Subject: Grapple rake for mini skid steer loaders

Hello,

Our dealers' customers are landscapers and tree crews who clear roots, brush, logs and scrap with mini skid steers. They need a grapple rake that picks the load out of the soil and clamps it from above. We expect to sell 1,200 a year, at a middle price.

The loaders are 950 mm wide, and the rake must cover their tracks. Closed, it must ship on a 1,200 x 800 mm pallet and stand no higher than 700 mm. Mass: 145 kg at most.

The loader's attachment plate is 603 mm wide and 241 mm high. Its top edge hooks under a 45 degree lip. Two 20 mm latch pins, 362 mm apart, drop down 30 mm behind the plate's front face. Oil comes at up to 207 bar and 40 litres a minute, through one male and one female 1/2 inch ISO 16028 coupler.

The rake carries 8 kN, centred 300 mm behind the tine tips, and must not stay bent at one and a half times that. Now and then a stump hangs all 8 kN on the tip of one outside tine; that shouldn't bend it for good either. Drivers also press the tips into the ground with up to 4 kN.

It should open at least 550 mm at the tips. Any jaw must press with at least 4 kN at its tips, and take between 1 and 2 seconds each way, since a slamming jaw frightens people. Over most of the floor, soil and stones up to 140 mm must drop out, while pieces of 200 mm stay in. We want 200,000 full grips from it, outdoors, in mud and rain, among branches that tear at anything exposed.

Our shop machines, presses, welds, folds, paints and cuts profiles. Suppliers nearby offer castings, hydraulics, forgings, plating, mouldings, galvanising and heat treatment.

Regards

# The design

**What the brief loads**

- Payload: 8 kN x 1.5 = 12 kN, 300 mm behind the tips.
- Hooked stump: 8 kN on one outside tip.
- Pressing down: 4 kN upward on the tips, which pulls the rake's foot off the loader.
- Grip: at least 4 kN at the jaw, 200,000 times. I also assume 1 kN sideways on a tooth from a crooked log.

**A floor that drops soil and keeps wood**

1. *Seven tines over 1,067 mm.* This covers the 950 mm loader and fits the pallet. Six 10 mm tines would leave gaps of 201 mm, which lose a 200 mm piece. Eight would leave 141 mm, with no margin for 140 mm stones, and add about 4 kg. Seven give inner gaps of 160.5 mm and outer gaps of 177.5 mm.

2. *Tines of 10 mm S355 plate.* An inner tine is 72 mm deep where its throat begins, 492 mm from the tip. The payload gives 12/7 = 1.7 kN x 192 mm / 8,750 mm³ = 38 MPa. The harder case is the empty jaw closing on the centre tine with 5.3 kN downward: about 290 MPa if that tine stood alone. In 8 mm plate it would be about 365 MPa, past the 355 MPa yield.

3. *Deeper side tines.* An inner tine has a neighbour on each side to help it; a side tine has one. With 8 kN on its tip, a 72 mm throat would see about 450 MPa. At 93 mm it sees 8,000 x 495 / 14,400 = 275 MPa, and the floor part's worst section, 320 mm from the tip, about 290 MPa.

4. *A 22 mm tie bar through the inner tines,* 140 mm from the tips, with 8 mm gussets ahead of it. It passes a tip load to the neighbours, at the cost of a more closed floor in front.

**A back that takes the cylinder as well as the load**

5. *Two 60 x 60 x 5 mm tubes, 295 mm apart,* joined by an 8 mm plate. The uprights turn each tine's bending into a push and a pull on the tubes.

6. *A pocket of 609 x 246 mm* for the 603 x 241 mm loader plate, as a plate would jam in a pocket of its own size. The ledge slopes 10 degrees as a lead-in. Lip and ledge sit by tabs in the cheeks, so their welds stay outside the pocket.

**One jaw, one cylinder**

7. *A single lid with three teeth.* Two half-width lids would grip uneven loads better, but each must press with 4 kN, so each needs its own full-size cylinder, hoses and guard. That doesn't suit a middle price.

8. *The cylinder lies above the lid.* Behind the back, the loader's plate fills the space. On top it needs a guard, and the closed height becomes 614 mm.

9. *Bore 40, rod 25, stroke 150 mm.* Push is 1,257 mm² x 20.7 MPa = 26 kN. Shut, its line passes 119 mm from the hinge, and the teeth are 622 mm away: 26 x 119 / 622 = 5.0 kN. A 32 mm bore gives 3.2 kN and fails. A 50 mm bore loads every joint 56% more for grip nobody asked for.

10. *Base ears that reach both tubes.* The push acts 160 mm above the top tube's axis: 26 x 0.16 = 4.2 kNm. Ears on that tube alone would twist it. Their heels therefore stand on a lug of the mount plate, and their legs run down to the lower tube.

11. *A braced lid frame.* The cylinder pushes the middle of the front tube while the hinges hold the outer ribs. Front and rear tubes share the bending, with 8 mm walls, and 8 mm window gussets stiffen the corners. Tooth gussets of 6 mm take the side load.

12. *20 mm pins in 42CrMo4.* The rear pin bends most: 13 kN x 25.5 mm / 782 mm³ = 424 MPa, too much for S355. Each hinge runs on two 15 mm bushes at 14,300 / 600 = 24 MPa, the teeth's reaction included.

13. *A 1.2 mm orifice in each oil line.* A stroke takes 0.185 litre, so 40 l/min would shut the lid in 0.3 s. I estimate 1.3 s to shut and 1.6 s to open with the orifices.

**Making 1,200 a year**

- Tines, ribs, gussets and mount pieces: laser-cut S355, which needs no press tools. Loaded corners get radii, and notches get 0.5 mm a side for stock tubes.
- Ears: laser-cut with 18 mm holes, then drilled and reamed to 20.3 mm as loose pieces and welded on a mandrel. The play takes up weld pull.
- Tubes and tie bar: sawn. The tubes are then drilled, since a tube that is welded shut needs a vent.
- Hinge bosses: turned, welded on one mandrel, then reamed from their outer faces.
- Pins: turned from quenched and tempered bar, cross drilled, ground and zinc plated.
- Guard: 3 mm S235 with one bend, and welded sides. It is too narrow and deep to fold as a channel.
- Weldments: MIG in jigs, then powder coat with bores and threads masked.

**Bought**

- Cylinder (315 bar), sleeved hoses (400 bar), elbows and restrictor adapters (315 bar), couplers (250 bar).
- Bushes, grease nipples and caps, washers, split pins, bolts, nuts, rivets.

**Order of assembly**

1. Stand the inner tines in a comb jig, lay in both tubes, slide the tie bar through, close the ends with the side tines, and weld.
2. Add tip gussets, mount plate, ears on mandrels, then lip, ledge and cheeks.
3. Weld lid and guard in their own jigs. Ream the bosses; coat everything.
4. Press in the bushes, fit the nipples and pin the lid to the frame.
5. Fit elbows, hoses and guard to the cylinder, and pin it in. Add washers and split pins.
6. Fit adapters, couplers and data plate; grease, and cycle under pressure.

**Check against the brief**

- Track cover: met, 1,067 mm.
- Pallet and height: met, 1,067 x 747 x 614 mm.
- Mass: about 130 kg estimated with hoses and welds; to be weighed.
- Loader plate and latch pins: to be tested on a loader. The pocket leaves 3 mm a side, which will rattle.
- Couplers: met, one male and one female, 1/2 inch ISO 16028.
- 207 bar: met for the loader's oil with both couplers connected; the lowest rating is the couplers' 250 bar. The cylinder is rated at 315 bar, as one of 210 bar would leave a relief valve only 3 bar to open in. Missed for trapped oil: there is no relief valve on the rake, so a load that forces the lid against that oil can exceed the ratings and burst a coupler or the cylinder. So can the loader, if the rod side's coupler isn't connected: 207 bar behind the piston makes 207 x 1,257 / 766 = 340 bar on the rod's side. Before release, each line needs a relief valve at the cylinder, opening above 207 bar but below 250 bar, and with a way out for its oil. That way has to be worked out. Linking the two lines isn't enough: when the lid is forced open, each millimetre of stroke drives out 1,257 mm³, and the rod's side takes in only 766 mm³.
- 12 kN spread: to be tested; 38 MPa in the tines by calculation.
- 8 kN on one outside tip: to be tested, and probably missed in one place. The tine's floor part holds, at 290 MPa against 355; its upright, 60 mm deep at the waist, has still to be worked out. I expect a small spot to yield where the mount's lower corner meets the lower tube. Before release, that tube must get a wall thicker than 5 mm; how thick has to be worked out for this load, and each extra millimetre adds about 1.6 kg. The model still has the 5 mm lower tube and lacks the relief valves.
- 4 kN pressing down: to be tested. One inner tine alone would see 225 MPa at its throat, and the ledge beside a latch pin about 31 MPa.
- Opening: met, 618 mm at the nearest tooth corner.
- Grip: met, 5.0 kN when shut, its lowest point.
- Lid times: to be tested.
- Floor gaps: met behind the tie bar, 160.5 to 177.5 mm. Ahead of it the gussets narrow them.
- 200,000 grips: to be tested, and missed by calculation if one outer tooth takes every grip. At an estimated 160 MPa, a fillet weld that carries load, class 90 for hot-spot stress, lasts 2,000,000 x (90/160)³ = 356,000. Always gripping on one outer tooth, at 205 MPa, leaves 169,000, which is a miss. The lid needs thicker window gussets or tube walls, sized to bring that stress below 193 MPa.
- Mud, rain and branches: to be tested. The hoses between guard and loader have only their sleeves, and with the lid shut about 185 mm of rod lies bare ahead of the guard. The hoses need a clamp on the frame and a steel spiral, and the rod a shield; none of these is in the model yet.
- Price: not costed.
- Closing stop: the centre tooth lands with only about 2 mm of stroke left, so the errors of the frame jig, the lid jig and the cylinder's length must together stay below that. Their sum isn't worked out yet; if it is larger, the rod ears must move rearward, at the cost of some opening.

design.py (build123d, millimetres) builds the pieces and their assembly, and ends with product, the parts list, where each made piece names the folder of its shop programs. Its other words: bodies: what moves as one, the first standing still; joins: how the copies of a body hold; joints: a tree, each at 0 in the pose drawn; holds_by: the pair that keeps a setting, or hand, or load; stops: copies that meet at the end of a range; loops: pins that close a linkage; cables: drawn only; order: each copy with the way it comes from, and how far; show: about six seconds of the product at work; slack: loose by nature, but captive; part_of: the larger machine; in_place: wound, tied or threaded where it sits; carries: the load of its use; yearly: how many are made in a year; spec: the ratings, loads, sizes and flows of such a product.

FILE: design.py
"""Skeleton root grapple, 42 inch, for mini skid steer loaders. It stands shut on its tines; their tips are at y = 0."""
from math import acos, cos, degrees, radians, sin

from build123d import *


PLATE = 10  # tines, ribs and ears
PLAY = 0.5  # a side, where a stock tube or bar lies in a cut plate
VENT, VENT_X = 5, 205  # lets the air out of a tube while it is welded shut

# Frame. Its back leans forward; (u, v) are measured rearward and upward in it, from the lower tube's axis.
WIDTH = 1067
TINE_PITCH = 170.5
LEAN = 10
BACK_Y, BACK_Z = 630, 52
TUBE, TUBE_WALL, TUBE_R = 60, 5, 8
TUBE_L = WIDTH - 2 * PLATE
TOP_V = 295  # axis of the top tube
DRAINS = [(i * 490, TUBE_R + VENT / 2 - TUBE / 2) for i in (-1, 1)]  # along the top tube's lowest edge
RIM = 10  # plate that stands round a tube, for the weld
TIP_H, KNEE, THROAT_Z, THROAT_R, WAIST_U = 14, (130, 48), 80, 100, -20  # the tine's upper edge
SIDE_KNEE, SIDE_THROAT_Z = (120, 50), 105  # a side tine is deeper: it takes a hooked root almost alone
BAR, BAR_Y, BAR_Z = 22, 140, 20
TIP_T, TIP_ROOT_W, TIP_W, TIP_SLOPE = 8, 33, 8, 6
EAR_GAP, EAR_R, EAR_RIM = 65, 24, 14  # the gap leaves a boss 2.5 a side for what two weldments differ
HINGE_UV = (-70, TOP_V + 42)
BASE_UV = (10, TOP_V + 160)
LEG_FOOT, LUG_W = 35, 100  # a base ear's foot on the lower tube, and the mount plate's lug under its heel
DATA_W, DATA_H, DATA_T, DATA_X = 82, 44, 1, 285
RIVET, RIVET_HOLE, RIVET_EDGE = 3.2, 3.3, 6.5

# Universal mini skid steer mount: it takes a loader's plate of 603 x 241 under a lip at 45 degrees, and has two latch openings.
LOADER_W, LOADER_H = 603, 241
POCKET_W, POCKET_H = LOADER_W + 6, LOADER_H + 5
MOUNT_T, MOUNT_D = 8, 70
CHEEK_T, CHEEK_LAP = 6, 2  # a cheek laps the plate's edge, which leaves an open corner for the weld outside the pocket
TAB, TAB_PLAY = 24, 0.25  # lip and ledge are set by tabs in the cheeks, and welded outside the pocket
MOUNT_V0, MOUNT_V1 = -18, TOP_V + 18
LIP_V, LIP_L, LIP_ANGLE = TOP_V - 8, 65, 45
LEDGE_SLOPE = 10  # leads the loader's plate in and up under the lip
LATCH_PITCH, LATCH_W, LATCH_D = 362, 52, 28

# Lid. (y, z) are measured from the hinge.
LID_W = 832
SPAN = LID_W - 2 * PLATE
RIB_X = (LID_W - PLATE) / 2
RIB_R, RIB_DEPTH = 30, 78
REAR, REAR_WALL, REAR_R, REAR_AT = 50, 8, 10, (-76, -12)
PIPE, PIPE_WALL, PIPE_AT = 48.3, 8, (-480, -26)
NOSE_R = 35  # the rib round the front tube
TOOTH_Y, TOOTH_W, TOOTH_Z = 2, 16, 3  # the points, from the tine tips and the floor
GUSSET_T = 6
ARCH_W, ARCH_H, ARCH_SHOULDER, ARCH_FOOT, ARCH_R = 153, 286, 21, 16, 340
WINDOW_T, WINDOW_Z, WINDOW_TOE = 8, -24, 4  # it runs out low on the tubes, which spares their walls
WINDOW_W, WINDOW_STRIP, WINDOW_CORNER, WINDOW_R = 85, 30, 70, 50  # the radius spreads the cylinder's push round the inner corners
BOSS, BOSS_L, BOSS_CHAMFER, BOSS_PLAY = 40, 60, 1, 0.2  # play a side in the rib
ROD_AT, ROD_GAP = (-472, 42), 46  # the rod's pin, and the gap between its ears

# Pivots. Ears and bosses are bored as loose pieces and welded on a mandrel; the pins' play in the ears takes up what the welds pull.
BORE = 20
EAR_BORE, CUT_BORE = BORE + 0.3, 18  # reamed, and as cut before
PIN, PIN_HEAD, PIN_HEAD_H, PIN_CHAMFER = BORE - 0.03, 30, 8, 1.5  # h8 when plated, as the bushes ask
RELIEF, RELIEF_W, RELIEF_FLAT, RELIEF_R = 18.3, 3, 1.2, 0.8  # under the head, for the grinding wheel
LONG_GRIP, ROD_GRIP = EAR_GAP + 2 * PLATE, ROD_GAP + 2 * PLATE
WASHER_BORE, WASHER, WASHER_T = 21, 37, 3  # ISO 7089
COTTER, END_FLOAT, PIN_END = 5, 3, 20  # ISO 1234 split pin's hole; room for ears that are welded wide; from the ear to the pin's end
COTTER_GAP = WASHER_T + END_FLOAT + COTTER / 2
BUSH, BUSH_BORE, BUSH_L = 23, BORE + 0.07, 15  # ISO 3547 wrapped bush as fitted in an H7 bore
BUSH_X = (BOSS_L - BUSH_L) / 2
NIPPLE, NIPPLE_X = 6, 14  # it feeds the room between the two bushes

# Cylinder and guard. x runs from the base pin along the rod, z is up.
RAM_BORE, RAM_ROD, RAM_TUBE, STROKE, CLOSED = 40, 25, 50, 150, 390
RAM_EYE, EYE_BORE, BASE_EYE_W, ROD_EYE_W = 36, BORE + 0.25, 48, 40
RAM_BASE, PISTON, GLAND = 45, 35, 65
BORE_END = RAM_BASE + PISTON + STROKE
PORTS, PORT_Z = (RAM_BASE - 5, BORE_END + 5), 39
GUARD_T, GUARD_R, GUARD_SLOT = 3, 3, RAM_ROD + 15
GUARD_IN = RAM_TUBE + 3
GUARD_W = GUARD_IN + 2 * GUARD_T
GUARD_BACK, GUARD_FRONT, GUARD_TOP, GUARD_CHIN, GUARD_LOW = -32, 335, 108, -18, -43
SADDLE_T, SADDLE_X, SADDLE_LOW = 6, 280, 15  # it stands on the gland and takes the blows on the guard's nose
BOLT_HOLE, BOLT_XS = 6.6, (75, 265)  # two M6 bolts under the barrel keep the guard on; without them it lifts off the fittings
SPACER, SPACER_WALL, SPACER_L = 12, 2.5, GUARD_IN - PLAY

# Oil lines
G14, G12, OILWAY = 13.16, 20.96, 5  # G1/4 and G1/2 pipe threads
HOSE, BUNDLE = 21, 50  # DN6 hose in its textile sleeve, and four turns of it in the tie
ELBOW_H, ELBOW_L = 18, 16
PORT_STUD, PORT_DEPTH = 12, 14  # ISO 1179 G1/4 port
STUD_L, NUT_L, FERRULE, FERRULE_L, HOSE_END_L = 9, 18, 20.1, 30, 53
ADAPTER_L, COUPLER_L = 18, 72
ORIFICE = 1.2  # in each adapter, so that the lid can't slam: at 207 bar it shuts in 1.3 s and opens in 1.6 s


def back(u, v):
    """A place in the leaning back, as (y, z)."""
    return BACK_Y + u * cos(radians(LEAN)) - v * sin(radians(LEAN)), BACK_Z + u * sin(radians(LEAN)) + v * cos(radians(LEAN))


def back_at(u, z):
    """The place in the leaning back that lies at this height."""
    return back(u, (z - back(u, 0)[1]) / cos(radians(LEAN)))


HINGE, BASE = Vector(back(*HINGE_UV)), Vector(back(*BASE_UV))
ROD_PIN = HINGE + ROD_AT
TRAVEL = (ROD_PIN - BASE).length - CLOSED  # stroke used from open to shut
RIVETS = [(i * (DATA_W / 2 - RIVET_EDGE), j * (DATA_H / 2 - RIVET_EDGE)) for i in (-1, 1) for j in (-1, 1)]
BOLTS = [(x, -(RAM_TUBE + SPACER) / 2) for x in BOLT_XS]
LIP = Pos(0, 0, LIP_V) * Rot(-LIP_ANGLE, 0, 0)  # these two from the mount plate's rear face
LEDGE = Pos(0, 0, LIP_V - POCKET_H - PLATE) * Rot(-LEDGE_SLOPE, 0, 0)
UP, DOWN = (Align.CENTER, Align.CENTER, Align.MIN), (Align.CENTER, Align.CENTER, Align.MAX)


def outline(*corners):
    """Adds a polygon to the open sketch; a corner's third number is its radius."""
    face = Polygon(*[c[:2] for c in corners], align=None, mode=Mode.PRIVATE).face()
    for x, y, radius in [c for c in corners if len(c) == 3]:
        face = face.fillet_2d(radius, [face.vertices().sort_by_distance((x, y, 0))[0]])
    add(face)


def tube_seat(side, radius):
    """Cuts a notch, open toward +x, in whose end a square tube seats."""
    with Locations((side / 2, 0)):
        RectangleRounded(2 * side, side + 2 * PLAY, radius - 2, mode=Mode.SUBTRACT)


def hexagon(flats, z, length):
    """Adds a hexagon with turned corners to the open part."""
    with BuildPart() as bar:
        with BuildSketch(Plane.XY.offset(z)):
            Circle(0.58 * flats)
        extrude(amount=length)
        chamfer(bar.edges().filter_by(GeomType.CIRCLE), 0.07 * flats)
        with BuildSketch(Plane.XY.offset(z)):
            RegularPolygon(flats / 2, 6, major_radius=False)
        extrude(amount=length, mode=Mode.INTERSECT)
    add(bar.part)


# ---- Frame


def tine_edge(front, throat, knee):
    """From the upright's front edge round the throat and out to the tip."""
    return (*back_at(front, throat), THROAT_R), (*knee, 300), (0, TIP_H), (0, 0)


def make_side_tine():
    edge = TUBE / 2 + RIM
    with BuildPart() as tine:
        with BuildSketch(Plane.YZ):
            outline(*tine_edge(WAIST_U, SIDE_THROAT_Z, SIDE_KNEE), (back(edge, -edge)[0], 0, 25), (*back(edge, -edge + 15), 25), (*back(edge, TOP_V + edge), 8),
                    (*back(-edge, TOP_V + edge), 8), (*back(-edge, TOP_V - edge), 40), (*back(WAIST_U, TOP_V - 100), 150))
        extrude(amount=PLATE / 2, both=True)
    return tine.part


def make_inner_tine():
    front, rear, top = TUBE_R - TUBE / 2, TUBE / 2, TOP_V - TUBE / 2
    with BuildPart() as tine:
        with BuildSketch(Plane.YZ):
            outline(*tine_edge(front, THROAT_Z, KNEE), (*back_at(rear, 0), 15), back(rear, top), back(front, top))
            with Locations(Location(back(0, 0), LEAN)):
                tube_seat(TUBE, TUBE_R)
            with Locations((BAR_Y, BAR_Z + PLAY)):  # the bar lies on the bottom of its hole
                Circle(BAR / 2 + PLAY, mode=Mode.SUBTRACT)
        extrude(amount=PLATE / 2, both=True)
    return tine.part


def make_top_tube():
    with BuildPart() as tube:
        with BuildSketch(Plane.YZ):
            RectangleRounded(TUBE, TUBE, TUBE_R)
            offset(amount=-TUBE_WALL, mode=Mode.SUBTRACT)
        extrude(amount=TUBE_L / 2, both=True)
        with Locations(*[(DATA_X + x, y, TUBE / 2) for x, y in RIVETS]):
            Hole(RIVET_HOLE / 2, 2 * TUBE_WALL)
        with Locations(*[(x, y, -TUBE / 2) for x, y in DRAINS]):
            Hole(VENT / 2, 2 * TUBE_WALL)
    return tube.part


def make_lower_tube():
    with BuildPart() as tube:
        with BuildSketch(Plane.YZ):
            RectangleRounded(TUBE, TUBE, TUBE_R)
            offset(amount=-TUBE_WALL, mode=Mode.SUBTRACT)
        extrude(amount=TUBE_L / 2, both=True)
        with Locations((VENT_X, 0, -TUBE / 2)):
            Hole(VENT / 2, 2 * TUBE_WALL)
    return tube.part


def make_tie_bar():
    with BuildPart() as bar:
        Cylinder(BAR / 2, TUBE_L, rotation=(0, 90, 0))
    return bar.part


def make_tip_gusset():
    """The tie bar's axis is x; the edge x = 0 lies on the tine."""
    with BuildPart() as gusset:
        with BuildSketch():
            outline((0, -BAR / 2), (0, -BAR_Y), (TIP_W, -BAR_Y), (TIP_ROOT_W, -BAR / 2))
        extrude(amount=TIP_T / 2, both=True)
    return gusset.part


def make_hinge_ear():
    (u, v), edge = HINGE_UV, TUBE / 2 + EAR_RIM
    with BuildPart() as ear:
        with BuildSketch(Plane.YZ):
            outline((TUBE / 2 - TUBE_R, TOP_V + edge, 4), (u - EAR_R, v + EAR_R + 2, EAR_R), (u - EAR_R, v - EAR_R, EAR_R),
                    (-edge, TOP_V - edge - 4, 10), (TUBE / 2 - TUBE_R, TOP_V - edge - 4, 4))
            with Locations((0, TOP_V)):
                tube_seat(TUBE, TUBE_R)
            with Locations(HINGE_UV):
                Circle(EAR_BORE / 2, mode=Mode.SUBTRACT)
        extrude(amount=PLATE / 2, both=True)
    return ear.part


def make_base_ear():
    """Its heel stands on the mount plate's lug and its leg runs down the plate to the lower tube, so the cylinder doesn't twist the top tube."""
    (u, v), edge, half = BASE_UV, TUBE / 2 + EAR_RIM, TUBE / 2
    with BuildPart() as ear:
        with BuildSketch(Plane.YZ):
            outline((half + MOUNT_T, TOP_V), (u + EAR_R, v + EAR_R, EAR_R), (u - EAR_R + 4, v + EAR_R, EAR_R), (-TUBE, TOP_V + half, 60),
                    (-TUBE, TOP_V - edge, 200), (half - LEG_FOOT, half), (half, half, TUBE_R), (half, TOP_V))  # heel and leg
            with Locations((0, TOP_V)):
                tube_seat(TUBE, TUBE_R)
            with Locations(BASE_UV):
                Circle(EAR_BORE / 2, mode=Mode.SUBTRACT)
        extrude(amount=PLATE / 2, both=True)
    return ear.part


def make_mount_plate():
    with BuildPart() as plate:
        with BuildSketch(Plane.XZ):
            with Locations((0, (MOUNT_V0 + MOUNT_V1) / 2)):
                Rectangle(POCKET_W, MOUNT_V1 - MOUNT_V0)
            with Locations((0, TOP_V)):
                Rectangle(LUG_W, TUBE)
        extrude(amount=-MOUNT_T)
        fillet(plate.edges().filter_by(Axis.Y), 5)
    return plate.part


def shelf(depth):
    """Adds a strip across the pocket, with a tab at each end, to the open sketch."""
    with Locations((0, depth / 2)):
        Rectangle(POCKET_W, depth)
        Rectangle(POCKET_W + 2 * CHEEK_T, TAB)


def make_mount_lip():
    with BuildPart() as lip:
        with BuildSketch():
            shelf(LIP_L)
        extrude(amount=PLATE)
    return lip.part


def make_mount_ledge():
    with BuildPart() as ledge:
        with BuildSketch():
            shelf(MOUNT_D)
            with Locations((-LATCH_PITCH / 2, MOUNT_D / 2 - 5), (LATCH_PITCH / 2, MOUNT_D / 2 - 5)):
                SlotOverall(LATCH_W, LATCH_D, mode=Mode.SUBTRACT)
        extrude(amount=PLATE)
    return ledge.part


def make_mount_cheek():
    with BuildPart() as cheek:
        with BuildSketch(Plane.YZ):
            outline((-CHEEK_LAP, MOUNT_V0 + 5), (MOUNT_D, LIP_V - POCKET_H - 35, 10), (MOUNT_D, MOUNT_V1 - MOUNT_D, 10), (-CHEEK_LAP, MOUNT_V1))
        extrude(amount=CHEEK_T / 2, both=True)
        with Locations(LIP * Pos(0, LIP_L / 2, PLATE / 2), LEDGE * Pos(0, MOUNT_D / 2, PLATE / 2)):
            Box(2 * CHEEK_T, TAB + 2 * TAB_PLAY, PLATE + 2 * TAB_PLAY, mode=Mode.SUBTRACT)
    return cheek.part


def make_data_plate():
    with BuildPart() as plate:
        with BuildSketch():
            RectangleRounded(DATA_W, DATA_H, 2)
            with Locations(*RIVETS):
                Circle(RIVET_HOLE / 2, mode=Mode.SUBTRACT)
        extrude(amount=DATA_T)
    return plate.part


# ---- Lid


def tooth_edge(on_tine):
    """Round the nose, down to the point and up to the inner corner. The centre tooth ends on the tine's sloping tip."""
    y, z = PIPE_AT
    point = [(at - HINGE.X, (TIP_H + at * (KNEE[1] - TIP_H) / KNEE[0] if on_tine else TOOTH_Z) - HINGE.Y) for at in (TOOTH_Y, TOOTH_Y + TOOTH_W)]
    return ((y - NOSE_R, z + NOSE_R, NOSE_R + 4), (y - NOSE_R, z - 80, 300), *point,
            (y - NOSE_R + RIB_DEPTH, z - 200, 300), (y - NOSE_R + RIB_DEPTH + 10, z + NOSE_R - RIB_DEPTH, 70))


def make_outer_rib():
    with BuildPart() as rib:
        with BuildSketch(Plane.YZ):
            outline((RIB_R, RIB_R, RIB_R - 1), *tooth_edge(False), (REAR_AT[0] + REAR / 2, REAR_AT[1] - REAR / 2 - RIM, 60), (RIB_R, -RIB_R + 4, RIB_R - 1))
            Circle(BOSS / 2 + BOSS_PLAY, mode=Mode.SUBTRACT)
        extrude(amount=PLATE / 2, both=True)
    return rib.part


def make_centre_rib():
    (y, z), edge = REAR_AT, REAR / 2 + RIM
    with BuildPart() as rib:
        with BuildSketch(Plane.YZ):
            outline((y + REAR / 2 - REAR_R, z + edge, 4), *tooth_edge(True), (y + REAR / 2 - REAR_R, z - edge, 4))
            with Locations(REAR_AT):
                tube_seat(REAR, REAR_R)
            with Locations((PIPE_AT[0] + PLAY, PIPE_AT[1])):  # the tube bears on the front of its hole
                Circle(PIPE / 2 + PLAY, mode=Mode.SUBTRACT)
        extrude(amount=PLATE / 2, both=True)
    return rib.part


def make_rear_tube():
    with BuildPart() as tube:
        with BuildSketch(Plane.YZ):
            RectangleRounded(REAR, REAR, REAR_R)
            offset(amount=-REAR_WALL, mode=Mode.SUBTRACT)
        extrude(amount=SPAN / 2, both=True)
        with Locations((VENT_X, 0, -REAR / 2)):
            Hole(VENT / 2, 2 * REAR_WALL)
    return tube.part


def make_front_tube():
    with BuildPart() as tube:
        with BuildSketch(Plane.YZ):
            Circle(PIPE / 2)
            Circle(PIPE / 2 - PIPE_WALL, mode=Mode.SUBTRACT)
        extrude(amount=SPAN / 2, both=True)
        with Locations((VENT_X, 0, -PIPE / 2)):
            Hole(VENT / 2, 2 * PIPE_WALL)
    return tube.part


def make_tooth_gusset():
    """The front tube's axis is x; the edge x = 0 lies on the rib."""
    top, shoulder, foot = -PIPE / 2, (ARCH_W, -PIPE / 2 - ARCH_SHOULDER), (ARCH_FOOT, -PIPE / 2 - ARCH_H)
    with BuildPart() as gusset:
        with BuildSketch(Plane.XZ):
            with BuildLine():
                Polyline(shoulder, (ARCH_W, top), (0, top), (0, foot[1]), foot)
                RadiusArc(foot, shoulder, ARCH_R)
            make_face()
        extrude(amount=GUSSET_T / 2, both=True)
    return gusset.part


def make_window_gusset():
    """The edge x = 0 lies on the rib, its ends on the two tubes."""
    rear, front = REAR_AT[0] - REAR / 2, PIPE_AT[0] + PIPE / 2
    with BuildPart() as gusset:
        with BuildSketch():
            outline((0, rear), (0, front), (WINDOW_W, front), (WINDOW_W, front + WINDOW_TOE), (WINDOW_STRIP, front + WINDOW_CORNER, WINDOW_R),
                    (WINDOW_STRIP, rear - WINDOW_CORNER, WINDOW_R), (WINDOW_W, rear - WINDOW_TOE), (WINDOW_W, rear))
        extrude(amount=WINDOW_T / 2, both=True)
    return gusset.part


def make_rod_ear():
    """Saddled on the front tube; its heel stands on the window gusset."""
    (y, z), (py, pz), sole = ROD_AT, PIPE_AT, WINDOW_Z + WINDOW_T / 2
    with BuildPart() as ear:
        with BuildSketch(Plane.YZ):
            outline((y + EAR_R - 4, z + EAR_R, EAR_R), (y - EAR_R + 2, z + EAR_R, EAR_R), (py - NOSE_R, pz + 20, 40), (py - NOSE_R, pz, 3), (py, pz),
                    (py, sole), (py + PIPE + 5, sole, 3))  # heel
            with Locations((py, pz - PLAY)):  # it sits on the tube's top
                Circle(PIPE / 2 + PLAY, mode=Mode.SUBTRACT)
            with Locations(ROD_AT):
                Circle(EAR_BORE / 2, mode=Mode.SUBTRACT)
        extrude(amount=PLATE / 2, both=True)
    return ear.part


def make_hinge_boss():
    with BuildPart() as boss:
        Cylinder(BOSS / 2, BOSS_L, rotation=(0, 90, 0))
        Cylinder(BUSH / 2, BOSS_L, rotation=(0, 90, 0), mode=Mode.SUBTRACT)
        chamfer(boss.edges().filter_by(GeomType.CIRCLE), BOSS_CHAMFER)
        with Locations((NIPPLE_X, 0, BOSS / 2)):
            Hole(NIPPLE / 2, BOSS / 2)
    return boss.part


# ---- Guard, pins


def make_guard_top():
    with BuildPart() as top:
        with BuildSketch(Plane.XZ):
            outline((GUARD_BACK, GUARD_TOP), (GUARD_FRONT, GUARD_TOP, GUARD_R + GUARD_T), (GUARD_FRONT, GUARD_CHIN), (GUARD_FRONT - GUARD_T, GUARD_CHIN),
                    (GUARD_FRONT - GUARD_T, GUARD_TOP - GUARD_T, GUARD_R), (GUARD_BACK, GUARD_TOP - GUARD_T))  # bend radius
        extrude(amount=GUARD_W / 2, both=True)
        with BuildSketch(Plane.YZ.offset(GUARD_FRONT)):  # the rod passes here
            with Locations((0, GUARD_CHIN)):
                SlotCenterToCenter(-2 * GUARD_CHIN, GUARD_SLOT, rotation=90)
        extrude(amount=-GUARD_T, mode=Mode.SUBTRACT)
    return top.part


def make_guard_side():
    front, top = GUARD_FRONT - GUARD_T, GUARD_TOP - GUARD_T
    with BuildPart() as side:
        with BuildSketch(Plane.XZ):
            outline((GUARD_BACK, top), (GUARD_BACK, GUARD_LOW, 20), (BOLT_XS[1] + 20, GUARD_LOW, 20), (front, GUARD_CHIN), (front, top, GUARD_R))
            with Locations((0, GUARD_LOW - PLAY)):  # it drops over the base pin
                SlotCenterToCenter(-2 * GUARD_LOW, PIN + 2 * PLAY, rotation=90, mode=Mode.SUBTRACT)
            with Locations(*BOLTS):
                Circle(BOLT_HOLE / 2, mode=Mode.SUBTRACT)
        extrude(amount=GUARD_T / 2, both=True)
    return side.part


def make_guard_saddle():
    with BuildPart() as saddle:
        with BuildSketch(Plane.YZ):
            with Locations((0, SADDLE_LOW)):
                Rectangle(GUARD_IN, GUARD_TOP - GUARD_T - SADDLE_LOW, align=(Align.CENTER, Align.MIN))
            with Locations((0, -PLAY)):
                Circle(RAM_TUBE / 2 + PLAY, mode=Mode.SUBTRACT)
        extrude(amount=SADDLE_T / 2, both=True)
    return saddle.part


def make_guard_spacer():
    with BuildPart() as spacer:
        Cylinder(SPACER / 2, SPACER_L, rotation=(0, 90, 0))
        Cylinder(SPACER / 2 - SPACER_WALL, SPACER_L, rotation=(0, 90, 0), mode=Mode.SUBTRACT)
    return spacer.part


def pin(grip):
    end = -grip - PIN_END
    with BuildPart() as part:
        with BuildSketch(Plane.XZ):
            outline((0, end), (PIN / 2, end), (PIN / 2, -RELIEF_W), (RELIEF / 2, -RELIEF_FLAT), (RELIEF / 2, 0, RELIEF_R),
                    (PIN_HEAD / 2, 0), (PIN_HEAD / 2, PIN_HEAD_H), (0, PIN_HEAD_H))
        revolve(axis=Axis.Z)
        ends = part.edges().filter_by(GeomType.CIRCLE).group_by(Axis.Z)
        chamfer(ends[0] + ends[-1], PIN_CHAMFER)
        with Locations((0, 0, -grip - COTTER_GAP)):
            Cylinder(COTTER / 2, PIN, rotation=(90, 0, 0), mode=Mode.SUBTRACT)
    return part.part


def make_long_pin():
    return pin(LONG_GRIP)


def make_rod_pin():
    return pin(ROD_GRIP)

# ---- Bought parts


def make_barrel():
    with BuildPart() as barrel:
        with Locations((RAM_EYE / 2 + 4, 0, 0)):
            Cylinder(RAM_TUBE / 2, BORE_END + GLAND - RAM_EYE / 2 - 4, rotation=(0, 90, 0), align=UP)
        chamfer(barrel.edges().filter_by(GeomType.CIRCLE), 2)
        Cylinder(RAM_EYE / 2, BASE_EYE_W, rotation=(90, 0, 0))
        Cylinder(RAM_EYE / 2 - 3, RAM_EYE, rotation=(0, 90, 0), align=UP)
        with Locations(*[(x, 0, 0) for x in PORTS]):
            Cylinder(11, PORT_Z, align=UP)
        with BuildSketch():  # oil room behind the piston, bore, oil room in the gland, rod guide
            outline((PORTS[0] - 5, 0), (PORTS[0] - 5, 15), (RAM_BASE, 15), (RAM_BASE, RAM_BORE / 2), (BORE_END, RAM_BORE / 2), (BORE_END, 16),
                    (PORTS[1] + 5, 16), (PORTS[1] + 5, RAM_ROD / 2 + 0.05), (BORE_END + GLAND, RAM_ROD / 2 + 0.05), (BORE_END + GLAND, 0))
        revolve(axis=Axis.X, mode=Mode.SUBTRACT)
        with Locations(*[(x, 0, PORT_Z) for x in PORTS]):
            CounterBoreHole(OILWAY / 2, G14 / 2, PORT_DEPTH, PORT_Z)
        Cylinder(EYE_BORE / 2, BASE_EYE_W, rotation=(90, 0, 0), mode=Mode.SUBTRACT)
        Cylinder(NIPPLE / 2, RAM_EYE, rotation=(0, -90, 0), align=UP, mode=Mode.SUBTRACT)
    return barrel.part


def make_rod():
    """Rod and piston, from the axis of the eye."""
    with BuildPart() as rod:
        with Locations((RAM_BASE - CLOSED, 0, 0)):
            Cylinder(RAM_BORE / 2 - 0.05, PISTON, rotation=(0, 90, 0), align=UP)
            Cylinder(RAM_ROD / 2, CLOSED - RAM_BASE, rotation=(0, 90, 0), align=UP)
        Cylinder(RAM_EYE / 2, ROD_EYE_W, rotation=(90, 0, 0), mode=Mode.SUBTRACT)
    return rod.part


def make_rod_eye():
    with BuildPart() as eye:
        Cylinder(RAM_EYE / 2, ROD_EYE_W, rotation=(90, 0, 0))
        Cylinder(EYE_BORE / 2, ROD_EYE_W, rotation=(90, 0, 0), mode=Mode.SUBTRACT)
        chamfer(eye.edges().filter_by(GeomType.CIRCLE), 1)
        Cylinder(NIPPLE / 2, RAM_EYE, align=UP, mode=Mode.SUBTRACT)
    return eye.part


def make_elbow():
    with BuildPart() as elbow:
        Cylinder(G14 / 2, PORT_STUD, align=DOWN)
        hexagon(19, 0, 6)
        Box(14, 14, ELBOW_H + 7, align=UP)
        with Locations((0, 0, ELBOW_H)):
            Cylinder(G14 / 2, ELBOW_L + STUD_L, rotation=(0, -90, 0), align=UP)
            Cylinder(OILWAY / 2, ELBOW_L + STUD_L, rotation=(0, -90, 0), align=UP, mode=Mode.SUBTRACT)
            Cylinder(OILWAY / 2, ELBOW_H + PORT_STUD, align=DOWN, mode=Mode.SUBTRACT)
    return elbow.part


def make_hose_end():
    """Swivel nut and crimped ferrule."""
    with BuildPart() as end:
        Cylinder(6, HOSE_END_L, align=UP)
        hexagon(19, 0, NUT_L)
        with Locations((0, 0, HOSE_END_L)):
            Cylinder(FERRULE / 2, FERRULE_L, align=DOWN)
        chamfer(end.edges().filter_by(GeomType.CIRCLE).filter_by(lambda e: abs(e.radius - FERRULE / 2) < 0.01), 1)
        Cylinder(G14 / 2, STUD_L, align=UP, mode=Mode.SUBTRACT)
        Hole(OILWAY / 2)
    return end.part


def make_adapter():
    with BuildPart() as adapter:
        Cylinder(G12 / 2, 14, align=DOWN)
        Cylinder(G14 / 2, ADAPTER_L + STUD_L, align=UP)
        Cylinder(13, 3, align=UP)  # sealing collar
        hexagon(24, 3, 10)
        with Locations((0, 0, ADAPTER_L + STUD_L)):
            CounterBoreHole(ORIFICE / 2, OILWAY / 2, ADAPTER_L + STUD_L + 10)
    return adapter.part


def make_female_coupler():
    """ISO 16028, 1/2 inch: port, body, and the grooved collar round the flat face."""
    with BuildPart() as coupler:
        with BuildSketch(Plane.XZ):
            outline((0, 0), (15, 0), (15, -42), (18, -42), (18, -50), (19.5, -51), (19.5, -58), (18.5, -59), (18.5, -62), (19.5, -63),
                    (19.5, 1 - COUPLER_L), (18.5, -COUPLER_L), (12.3, -COUPLER_L), (12.3, 4 - COUPLER_L), (0, 4 - COUPLER_L))
        revolve(axis=Axis.Z)
        hexagon(32, -21, 21)
        hexagon(32, -41, 18)
        CounterBoreHole(OILWAY, G12 / 2, 16, 50)
    return coupler.part


def make_male_coupler():
    """ISO 16028, 1/2 inch: port, body, and the 24.5 nose with its groove for the locking balls."""
    with BuildPart() as coupler:
        with BuildSketch(Plane.XZ):
            outline((0, 0), (13, 0), (13, -50), (12.25, -51), (12.25, -55), (10.5, -57), (10.5, -60), (12.25, -62),
                    (12.25, 1 - COUPLER_L), (11.5, -COUPLER_L), (0, -COUPLER_L))
        revolve(axis=Axis.Z)
        hexagon(32, -21, 21)
        hexagon(28, -45, 21)
        CounterBoreHole(OILWAY, G12 / 2, 16, 50)
    return coupler.part


def make_cable_tie():
    with BuildPart() as tie:
        Cylinder(BUNDLE / 2 + 1.3, 4.8, rotation=(0, 90, 0))
        with Locations((0, 0, BUNDLE / 2 + 3)):
            Box(7.9, 8, 5.6)
        Cylinder(BUNDLE / 2, 8, rotation=(0, 90, 0), mode=Mode.SUBTRACT)
    return tie.part


def make_split_pin():
    """Lies along y through a pin on z; its long leg is bent away from the ear."""
    wire = 2.25
    with BuildPart() as cotter:
        for side, angle, tail in ((-1, 60, 21.5), (1, 2, 21)):
            with BuildLine(Plane.YZ) as leg:
                Line((-PIN / 2 - 4, 0), (PIN / 2 - 0.8, 0))
                bend = JernArc((PIN / 2 - 0.8, 0), (1, 0), 1.5 * wire, side * angle)
                PolarLine(bend @ 1, tail, side * angle)
            with BuildSketch(Plane.XZ.offset(PIN / 2 + 4)):
                Circle(wire)
                Rectangle(2 * wire, wire, align=(Align.CENTER, Align.MAX if side > 0 else Align.MIN), mode=Mode.SUBTRACT)
            sweep(path=leg.line)
        with Locations((0, -PIN / 2 - 4.7, 0)):
            Torus(3.2, 1.8)
    return cotter.part


def make_washer():
    with BuildPart() as washer:
        Cylinder(WASHER / 2, WASHER_T, align=UP)
        Hole(WASHER_BORE / 2)
    return washer.part


def make_bush():
    with BuildPart() as bush:
        Cylinder(BUSH / 2, BUSH_L, rotation=(0, 90, 0))
        Cylinder(BUSH_BORE / 2, BUSH_L, rotation=(0, 90, 0), mode=Mode.SUBTRACT)
    return bush.part


def make_nipple():
    with BuildPart() as nipple:
        with BuildSketch(Plane.XZ):
            outline((1, -5.5), (NIPPLE / 2, -5.5), (NIPPLE / 2, 3), (2.45, 4.4), (2.45, 5.8), (3.25, 6.8), (3.25, 7.9), (1.6, 10.5), (0, 10.5), (0, 9), (1, 9))
        revolve(axis=Axis.Z)
        hexagon(7, 0, 3)
    return nipple.part


def make_nipple_cap():
    with BuildPart() as cap:
        with BuildSketch(Plane.XZ):
            outline((2.7, 4.4), (5.5, 4.4), (5.5, 6), (4.5, 6), (4.5, 12, 2), (0, 12), (0, 10.6), (3.25, 10.6), (3.25, 6.7), (2.7, 6))
        revolve(axis=Axis.Z)
        with BuildSketch(Plane.XZ):  # the tether
            with Locations((4, 7.7)):
                SlotOverall(22, 6.6)
                SlotOverall(20, 4.6, mode=Mode.SUBTRACT)
            split(bisect_by=Plane.YZ.offset(4))
        extrude(amount=1.5, both=True)
    return cap.part


def make_rivet():
    grip = DATA_T + TUBE_WALL
    with BuildPart() as rivet:
        with BuildSketch(Plane.XZ):
            outline((1, 0.5), (1, 1.3), (3.3, 0.5), (3.3, 0), (RIVET / 2, 0), (RIVET / 2, -grip), (2.3, -grip), (RIVET / 2, -grip - 3), (0, -grip - 3), (0, 0.5))
        revolve(axis=Axis.Z)
    return rivet.part


def make_bolt():
    with BuildPart() as bolt:
        Cylinder(3, 70, align=DOWN)
        hexagon(10, 0, 4)
    return bolt.part


def make_nut():
    with BuildPart() as nut:
        Cylinder(4.5, 7, align=UP)
        hexagon(10, 0, 5.2)
        Hole(3)
    return nut.part


# ---- Places

SIDES = (-1, 1)
BACK = Pos(0, BACK_Y, BACK_Z) * Rot(LEAN, 0, 0)
MOUNT = BACK * Pos(0, TUBE / 2 + MOUNT_T, 0)
DATA = BACK * Pos(DATA_X, 0, TOP_V + TUBE / 2)
LID = Pos(0, HINGE.X, HINGE.Y)
RAM = Plane((0, BASE.X, BASE.Y), x_dir=(0, *tuple(ROD_PIN - BASE)[:2]), z_dir=(0, (ROD_PIN - BASE).Y, -(ROD_PIN - BASE).X)).location
EYE = RAM * Pos(CLOSED + TRAVEL, 0, 0)
TINES = [i * TINE_PITCH for i in range(-2, 3)]
TINE_FACES = [(-TUBE_L / 2, 1), *[(x + s * PLATE / 2, s) for x in TINES for s in SIDES], (TUBE_L / 2, -1)]
RIB_FACES = [(-SPAN / 2, 1), (-PLATE / 2, -1), (PLATE / 2, 1), (SPAN / 2, -1)]
BOSSES = [LID * Pos(s * RIB_X, 0, 0) * Rot(0, 0, 90 + 90 * s) for s in SIDES]
LONG_PINS = [LID * Pos(-RIB_X, 0, 0) * Rot(-30, -90, 0), LID * Pos(RIB_X, 0, 0) * Rot(50, 90, 0), Pos(0, BASE.X, BASE.Y) * Rot(75, 90, 0)]
LONG_PINS = [place * Pos(0, 0, LONG_GRIP / 2) for place in LONG_PINS]
SHORT_PIN = LID * Pos(0, *ROD_AT) * Rot(220, 90, 0) * Pos(0, 0, ROD_GRIP / 2)
PIN_EXITS = [*[place * Pos(0, 0, -LONG_GRIP) for place in LONG_PINS], SHORT_PIN * Pos(0, 0, -ROD_GRIP)]
BOSS_NIPPLES = [place * Pos(NIPPLE_X, 0, BOSS / 2) for place in BOSSES]
ELBOWS = [RAM * Pos(x, 0, PORT_Z) for x in PORTS]
COUPLERS = [Pos(-81, 260, 345) * Rot(19, 29, 0), Pos(-111, 255, 364) * Rot(19, 37, 0)]  # male, female
HOSE_ENDS = [*[place * Pos(-ELBOW_L, 0, ELBOW_H) * Rot(0, -90, 0) for place in ELBOWS], *[place * Pos(0, 0, ADAPTER_L) for place in COUPLERS]]
TIE = RAM * Pos(GUARD_FRONT + BUNDLE / 2 + 3, 0, 48) * Rot(0, 0, 90) * Rot(0, -20, 0)

if __name__ == "__main__":
    side_tine, inner_tine, tip_gusset, cheek = make_side_tine(), make_inner_tine(), make_tip_gusset(), make_mount_cheek()
    hinge_ear, base_ear, rod_ear, boss = make_hinge_ear(), make_base_ear(), make_rod_ear(), make_hinge_boss()
    outer_rib, tooth_gusset, window_gusset, guard_side = make_outer_rib(), make_tooth_gusset(), make_window_gusset(), make_guard_side()
    long_pin, washer, split_pin = make_long_pin(), make_washer(), make_split_pin()
    bush, nipple, cap, rivet = make_bush(), make_nipple(), make_nipple_cap(), make_rivet()
    spacer, bolt, nut, elbow, hose_end, adapter = make_guard_spacer(), make_bolt(), make_nut(), make_elbow(), make_hose_end(), make_adapter()
    assembly = Compound(children=[
        *[Pos(s * (WIDTH - PLATE) / 2, 0, 0) * side_tine for s in SIDES],  # Side tine
        *[Pos(x, 0, 0) * inner_tine for x in TINES],  # Inner tine
        BACK * make_lower_tube(),  # Lower tube-1
        BACK * Pos(0, 0, TOP_V) * make_top_tube(),  # Top tube-1
        Pos(0, BAR_Y, BAR_Z) * make_tie_bar(),  # Tie bar-1
        *[Pos(x, BAR_Y, BAR_Z) * Rot(TIP_SLOPE, 90 - 90 * s, 0) * tip_gusset for x, s in TINE_FACES],  # Tip gusset
        *[BACK * Pos(s * RIB_X + i * (EAR_GAP + PLATE) / 2, 0, 0) * hinge_ear for s in SIDES for i in SIDES],  # Hinge ear
        *[BACK * Pos(s * (EAR_GAP + PLATE) / 2, 0, 0) * base_ear for s in SIDES],  # Base ear
        BACK * Pos(0, TUBE / 2, 0) * make_mount_plate(),  # Mount plate-1
        MOUNT * LIP * make_mount_lip(),  # Mount lip-1
        MOUNT * LEDGE * make_mount_ledge(),  # Mount ledge-1
        *[MOUNT * Pos(s * (POCKET_W + CHEEK_T) / 2, 0, 0) * cheek for s in SIDES],  # Mount cheek
        DATA * make_data_plate(),  # Data plate-1
        *[DATA * Pos(x, y, DATA_T) * rivet for x, y in RIVETS],  # Rivet
        *[LID * Pos(s * RIB_X, 0, 0) * outer_rib for s in SIDES],  # Outer rib
        LID * make_centre_rib(),  # Centre rib-1
        LID * Pos(0, *REAR_AT) * make_rear_tube(),  # Rear tube-1
        LID * Pos(0, *PIPE_AT) * make_front_tube(),  # Front tube-1
        *[LID * Pos(x, *PIPE_AT) * Rot(0, 0, 90 - 90 * s) * tooth_gusset for x, s in RIB_FACES],  # Tooth gusset
        *[LID * Pos(x, 0, WINDOW_Z) * Rot(0, 90 - 90 * s, 0) * window_gusset for x, s in RIB_FACES],  # Window gusset
        *[LID * Pos(s * (ROD_GAP + PLATE) / 2, 0, 0) * rod_ear for s in SIDES],  # Rod ear
        *[place * boss for place in BOSSES],  # Hinge boss
        *[place * Pos(s * BUSH_X, 0, 0) * bush for place in BOSSES for s in SIDES],  # Bush
        *[place * nipple for place in BOSS_NIPPLES],  # Grease nipple
        RAM * Rot(0, -90, 0) * Pos(0, 0, RAM_EYE / 2) * nipple,  # Grease nipple-3
        EYE * Pos(0, 0, RAM_EYE / 2) * nipple,  # Grease nipple-4
        *[place * cap for place in BOSS_NIPPLES],  # Nipple cap
        *[place * long_pin for place in LONG_PINS],  # Long pin
        SHORT_PIN * make_rod_pin(),  # Rod pin-1
        *[place * Pos(0, 0, -WASHER_T - END_FLOAT) * washer for place in PIN_EXITS],  # Washer
        *[place * Pos(0, 0, -COTTER_GAP) * split_pin for place in PIN_EXITS],  # Split pin
        RAM * make_barrel(),  # Cylinder barrel-1
        EYE * make_rod(),  # Cylinder rod-1
        EYE * make_rod_eye(),  # Cylinder eye-1
        RAM * make_guard_top(),  # Guard top-1
        *[RAM * Pos(0, s * (GUARD_W - GUARD_T) / 2, 0) * guard_side for s in SIDES],  # Guard side
        RAM * Pos(SADDLE_X, 0, 0) * make_guard_saddle(),  # Guard saddle-1
        *[RAM * Pos(x, 0, z) * Rot(0, 0, 90) * spacer for x, z in BOLTS],  # Guard spacer
        *[RAM * Pos(x, -GUARD_W / 2, z) * Rot(90, 0, 0) * bolt for x, z in BOLTS],  # Guard bolt
        *[RAM * Pos(x, GUARD_W / 2, z) * Rot(-90, 0, 0) * nut for x, z in BOLTS],  # Guard nut
        *[place * elbow for place in ELBOWS],  # Port elbow
        *[place * hose_end for place in HOSE_ENDS],  # Hose end
        *[place * adapter for place in COUPLERS],  # Adapter
        COUPLERS[0] * make_male_coupler(),  # Male coupler-1
        COUPLERS[1] * make_female_coupler(),  # Female coupler-1
        TIE * make_cable_tie(),  # Cable tie-1
    ])


def copies(name, *numbers):
    return [f"{name}-{n}" for n in numbers]


def every(name, count):
    return copies(name, *range(1, count + 1))


def spot(place, *point):
    return list((place * Pos(*point)).position)


def way(place, *direction):
    return list((place * Pos(*direction)).position - place.position)


def put(names, direction=None, travel=60):
    return {"put": names, "from": direction, "travel": travel} if direction else {"put": names}


def made(finish, *names, material="structural steel S355"):
    return {name: {"folder": name.lower().replace(" ", "_"), "material": material, "finish": finish} for name in names}


def bought(name, finish, material="steel", threads=(), **more):
    """threads: (male, diameter, pitch, from, to)"""
    return {"bought": name, "finish": finish, "material": material, "threads": [dict(zip(("male", "d", "pitch", "from", "to"), t)) for t in threads], **more}


def hose(first, last, lead, *route):
    """From one hose end to another. The places between swing with the barrel, unless they name the frame."""
    places = [spot(first, 0, 0, HOSE_END_L), *[list(p[:3]) for p in route], spot(last, 0, 0, HOSE_END_L)]
    between = [[p[3] if p[3:] else "barrel", at, list((Vector(after) - Vector(before)).normalized())]
               for p, before, at, after in zip(route, places, places[1:], places[2:])]
    return {"d": HOSE, "finish": "black fabric", "through": [["barrel", places[0], way(first, 0, 0, 1)], *between, [lead, places[-1], way(last, 0, 0, -1)]]}


def lid_angle(length):
    """At the hinge, between base pin and rod pin, for a cylinder of this length."""
    a, b = (BASE - HINGE).length, Vector(ROD_AT).length
    return degrees(acos((a * a + b * b - length * length) / (2 * a * b)))


OPEN = lid_angle(CLOSED + TRAVEL) - lid_angle(CLOSED)
SWING = (ROD_PIN - BASE).get_angle(HINGE + Vector(ROD_AT).rotate(Axis.Z, -OPEN) - BASE)
DARK, ORANGE, ZINC = "#20262e paint", "#f2560f paint", "zinc steel"
CYLINDER = f"hydraulic cylinder {RAM_BORE}/{RAM_ROD} x {STROKE}, cross-tube eyes for {BORE} mm pins, {CLOSED} apart when drawn in, G1/4 ports, 315 bar"
LEFT, RIGHT, ABOVE, AHEAD = [-1, 0, 0], [1, 0, 0], [0, 0, 1], [0, -1, 0]
BEHIND, BEFORE, ATOP = way(BACK, 0, 1, 0), way(BACK, 0, -1, 0), way(BACK, 0, 0, 1)
ALL_TINES = ["Side tine-1", *every("Inner tine", 5), "Side tine-2"]
RIBS = ["Outer rib-1", "Centre rib-1", "Centre rib-1", "Outer rib-2"]
CHEEKS = every("Mount cheek", 2)
WELDS = [  # MIG fillets; the beads are left undrawn
    *[(tine, member) for tine in ALL_TINES for member in ("Lower tube-1", "Top tube-1", "Tie bar-1")],
    *[(f"Tip gusset-{n}", other) for n in range(1, 13) for other in (ALL_TINES[n // 2], "Tie bar-1")],
    *[(piece, "Top tube-1") for piece in (*every("Hinge ear", 4), *every("Base ear", 2), "Mount plate-1")],
    *[(piece, "Mount plate-1") for piece in ("Lower tube-1", *copies("Inner tine", 2, 3, 4), "Mount lip-1", "Mount ledge-1", *CHEEKS)],
    *[(ear, other) for ear in every("Base ear", 2) for other in ("Mount plate-1", "Lower tube-1")],
    *[(cheek, other) for cheek in CHEEKS for other in ("Mount lip-1", "Mount ledge-1")],
    *[(piece, tube) for piece in (*every("Outer rib", 2), "Centre rib-1", *every("Window gusset", 4)) for tube in ("Rear tube-1", "Front tube-1")],
    *[(piece, "Front tube-1") for piece in (*every("Tooth gusset", 4), *every("Rod ear", 2))],
    *zip(every("Tooth gusset", 4), RIBS), *zip(every("Window gusset", 4), RIBS), *zip(every("Hinge boss", 2), every("Outer rib", 2)),
    *zip(every("Rod ear", 2), copies("Window gusset", 2, 3)), ("Guard saddle-1", "Guard top-1"),
    *[(side, other) for side in every("Guard side", 2) for other in ("Guard top-1", "Guard saddle-1")]]

product = {
    "name": "Skeleton root grapple, 42 inch", "yearly": 1200, "part_of": "mini skid steer loader",
    "pieces": {
        **made(DARK, "Side tine", "Inner tine", "Lower tube", "Top tube", "Tie bar", "Tip gusset", "Hinge ear", "Base ear",
               "Mount plate", "Mount lip", "Mount ledge", "Mount cheek"),
        **made(ORANGE, "Outer rib", "Centre rib", "Rear tube", "Front tube", "Tooth gusset", "Window gusset", "Rod ear", "Hinge boss"),
        **made(ORANGE, "Guard top", "Guard side", "Guard saddle", material="mild steel S235"),
        **made(ZINC, "Guard spacer", material="mild steel S235"),
        **made(ZINC, "Long pin", "Rod pin", material="alloy steel 42CrMo4"),  # from bar sold quenched and tempered
        **made("aluminium", "Data plate", material="aluminium 5052-H32"),
        # The seals of the cylinder and the fittings, and the couplers' valves and locking balls, come in them and are left undrawn
        "Cylinder barrel": bought(CYLINDER, "black paint", threads=[
            *[(False, G14, 1.337, [x, 0, PORT_Z], [x, 0, PORT_Z - PORT_DEPTH]) for x in PORTS], (False, NIPPLE, 1, [-RAM_EYE / 2, 0, 0], [-EYE_BORE / 2, 0, 0])]),
        "Cylinder rod": bought(CYLINDER, "chrome", "steel, hard chromed"),
        "Cylinder eye": bought(CYLINDER, "black paint", threads=[(False, NIPPLE, 1, [0, 0, RAM_EYE / 2], [0, 0, EYE_BORE / 2])]),
        "Port elbow": bought("adjustable hydraulic elbow G1/4 x G1/4 with O-ring, 315 bar", ZINC, threads=[
            (True, G14, 1.337, [0, 0, 0], [0, 0, -PORT_STUD]), (True, G14, 1.337, [-ELBOW_L, 0, ELBOW_H], [-ELBOW_L - STUD_L, 0, ELBOW_H])]),
        "Hose end": bought("crimped G1/4 swivel end of a sleeved DN6 hydraulic hose, 400 bar", ZINC, threads=[(False, G14, 1.337, [0, 0, 0], [0, 0, STUD_L])]),
        "Adapter": bought(f"hydraulic restrictor adapter G1/2 x G1/4, {ORIFICE} mm orifice, with bonded seal, 315 bar", ZINC, threads=[
            (True, G12, 1.814, [0, 0, 0], [0, 0, -14]), (True, G14, 1.337, [0, 0, ADAPTER_L], [0, 0, ADAPTER_L + STUD_L])]),
        **{f"{half} coupler": bought(f"flat-face coupler ISO 16028 1/2 inch, {half.lower()}, G1/2, 250 bar", ZINC,
                                     threads=[(False, G12, 1.814, [0, 0, 0], [0, 0, -16])]) for half in ("Male", "Female")},
        "Cable tie": bought("nylon cable tie, 4.8 wide, 250 long", "white plastic", "pa66"),
        "Bush": bought(f"wrapped bush {BORE} x {BUSH} x {BUSH_L}, acetal-lined, with grease pockets", "bronze", "steel strip with sintered bronze and acetal lining"),
        "Grease nipple": bought("straight cone grease nipple DIN 71412, M6 x 1", "brass", "brass", threads=[(True, NIPPLE, 1, [0, 0, -5.5], [0, 0, 0])]),
        "Nipple cap": bought("tethered dust cap for grease nipple DIN 71412", "red plastic", "LDPE"),
        "Split pin": bought("split pin ISO 1234, 5 x 40, long leg bent over", ZINC, "mild steel", set=True),
        "Rivet": bought("dome-head blind rivet ISO 15977, 3.2 x 10", "aluminium", "aluminium AlMg3.5", set=True),
        "Washer": {"bought": "ISO7089 M20"}, "Guard bolt": {"bought": "ISO4017 M6x70"}, "Guard nut": {"bought": "ISO7040 M6"}},

    "bodies": {
        "frame": ["Top tube-1"],
        "lid": [*every("Outer rib", 2), "Centre rib-1", "Rear tube-1", "Front tube-1", *every("Tooth gusset", 4), *every("Window gusset", 4),
                *every("Rod ear", 2), *every("Hinge boss", 2), *every("Bush", 4), *every("Grease nipple", 2), *every("Nipple cap", 2), "Rod pin-1", "Washer-4", "Split pin-4"],
        "barrel": ["Cylinder barrel-1", "Grease nipple-3", "Guard top-1", *every("Guard side", 2), "Guard saddle-1", *every("Guard spacer", 2),
                   *every("Guard bolt", 2), *every("Guard nut", 2), *every("Port elbow", 2), *every("Hose end", 2), "Cable tie-1"],
        "male lead": ["Hose end-3", "Adapter-1", "Male coupler-1"], "female lead": ["Hose end-4", "Adapter-2", "Female coupler-1"],
        "rod": ["Cylinder rod-1", "Cylinder eye-1", "Grease nipple-4"]},
    "joins": [*[[a, b, "weld"] for a, b in WELDS],
              # A bush is sold a few hundredths over its bore and closes as it goes in; it is drawn as fitted
              *[[f"Bush-{n}", f"Hinge boss-{(n + 1) // 2}", "press"] for n in range(1, 5)],
              *[[f"Nipple cap-{n}", f"Grease nipple-{n}", "snap"] for n in (1, 2)]],
    "joints": [
        # "load": oil moves lid and ram, and the oil that the loader's valve traps holds them; uncoupled, the couplers' valves trap it
        {"name": "lid", "type": "hinge", "on": "frame", "moves": "lid", "at": spot(LID, 0, 0, 0), "axis": LEFT, "range": [0, OPEN], "holds_by": "load"},
        {"name": "swing", "type": "hinge", "on": "frame", "moves": "barrel", "at": spot(RAM, 0, 0, 0), "axis": LEFT, "range": [0, SWING]},
        # The stroke goes 2 mm past this range, but the centre tooth lands on its tine first.
        {"name": "ram", "type": "slide", "on": "barrel", "moves": "rod", "at": spot(EYE, 0, 0, 0), "axis": way(RAM, 1, 0, 0), "range": [-TRAVEL, 0], "holds_by": "load"},
        *[{"name": lead, "type": "ball", "on": "barrel", "moves": lead, "at": spot(end, 0, 0, HOSE_END_L), "axis": way(end, 0, 0, 1), "slack": True}
          for lead, end in zip(("male lead", "female lead"), HOSE_ENDS[2:])]],
    "loops": [{"between": ["rod", "lid"], "at": spot(EYE, 0, 0, 0), "axis": LEFT}],
    "stops": [{"joint": "lid", "at": 0, "between": ["Centre rib-1", "Inner tine-3"]},
              {"joint": "ram", "at": -TRAVEL, "between": ["Cylinder rod-1", "Cylinder barrel-1"]}],
    # They are coiled round the guard as shipped. For work the tie is cut and they run back to the loader in bends of R100 or more
    "cables": [
        hose(HOSE_ENDS[0], HOSE_ENDS[2], "male lead", (8, 655, 535), (58, 650, 478), (72, 560, 465), (95, 370, 445), (68, 248, 448), spot(TIE, 0, 10, -10),
             (-72, 240, 464), (-110, 385, 465), (-92, 552, 440, "frame"), (0, 640, 425, "frame"), (104, 578, 432, "frame"), (130, 395, 474), (88, 222, 494),
             spot(TIE, 0, -10, -10)),
        hose(HOSE_ENDS[1], HOSE_ENDS[3], "female lead", spot(RAM, PORTS[0], 0, 82), spot(RAM, GUARD_BACK - 20, 0, 82), (15, 700, 550), (68, 668, 500),
             (96, 540, 472), (120, 345, 450), (76, 245, 470), spot(TIE, 0, 10, 10), (-98, 245, 480), (-136, 410, 470), (-114, 565, 455, "frame"),
             (0, 660, 438, "frame"), (106, 592, 452, "frame"), (124, 400, 494), (86, 228, 514), spot(TIE, 0, -10, 10))],
    "order": [  # frame, lid and guard are each welded and coated before anything is pressed, pinned or screwed to them
        put(every("Inner tine", 5)), put(["Lower tube-1"], BEHIND, 90), put(["Top tube-1"], ATOP), put(["Tie bar-1"], RIGHT, WIDTH),
        put(["Side tine-1"], LEFT), put(["Side tine-2"], RIGHT), put(every("Tip gusset", 12), AHEAD, 160),
        put(["Mount plate-1"], BEHIND), put([*every("Hinge ear", 4), *every("Base ear", 2)], BEFORE, 90),
        put(["Mount lip-1", "Mount ledge-1"], BEHIND), put(CHEEKS[:1], LEFT), put(CHEEKS[1:], RIGHT),
        {"group": "lid", "steps": [
            put(["Centre rib-1"]), put(["Front tube-1"], RIGHT, SPAN), put(["Rear tube-1"], [0, 1, 0], 90),
            put(["Outer rib-1"], LEFT), put(["Outer rib-2"], RIGHT), put(["Hinge boss-1"], LEFT), put(["Hinge boss-2"], RIGHT),
            put(every("Window gusset", 4), ABOVE, 90), put(every("Tooth gusset", 4), AHEAD), put(every("Rod ear", 2), ABOVE, 90),
            put(copies("Bush", 1, 4), LEFT), put(copies("Bush", 2, 3), RIGHT), put(every("Grease nipple", 2), ABOVE), put(every("Nipple cap", 2), ABOVE)]},
        put(["@lid"], ABOVE, 450), put(["Long pin-1"], LEFT, 110), put(["Long pin-2"], RIGHT, 110),
        {"group": "guard", "steps": [put(["Guard top-1"]), put(["Guard side-1"], LEFT), put(["Guard saddle-1"], RIGHT), put(["Guard side-2"], RIGHT)]},
        {"group": "cylinder", "steps": [
            put(["Cylinder barrel-1", "Cylinder rod-1", "Cylinder eye-1"]), put(["Grease nipple-3"], way(RAM, -1, 0, 0)),
            put(["Grease nipple-4", *every("Port elbow", 2)], way(RAM, 0, 0, 1)), put(every("Hose end", 2), way(RAM, -1, 0, 0), 30),
            put(["@guard"], way(RAM, 0, 0, 1), 160), put(every("Guard spacer", 2), way(RAM, 0, 0, -1)), put(every("Guard bolt", 2), LEFT, 80), put(every("Guard nut", 2), RIGHT, 20)]},
        put(["@cylinder"], ABOVE, 200), put(["Long pin-3", "Rod pin-1"], RIGHT, 110),
        *[put([name], way(place, 0, 0, -1), 30) for name, place in zip(every("Washer", 4), PIN_EXITS)],
        *[put([name], way(place, 0, -1, 0), 50) for name, place in zip(every("Split pin", 4), PIN_EXITS)],
        put(["Data plate-1"], ATOP), put(every("Rivet", 4), ATOP),
        put(copies("Hose end", 3, 4), ABOVE),  # these come crimped on the hoses, with the first two
        *[put([name], way(place, 0, 0, -1), 100) for name, place in zip(("Adapter-1", "Adapter-2", "Male coupler-1", "Female coupler-1"), 2 * COUPLERS)],
        {"put": ["Cable tie-1"], "in_place": "tied"}],
    "show": [{"move": {"ram": -TRAVEL}, "seconds": 2.5}, {"move": {"ram": -TRAVEL}, "seconds": 0.5}, {"move": {"ram": 0}, "seconds": 3}],
    "carries": [{"on": ALL_TINES, "newtons": 8900}],
    "spec": {"size": [WIDTH, 747, 614],
             "work": [{"drive": "ram", "by": "fluid", "out": "lid", "travel": 60, "newtons": 2500000, "rated": 26000}],
             "loads": [{"in": "Cylinder barrel-1", "bar": 207}, {"joint": "ram", "newtons": 26000}]},
}
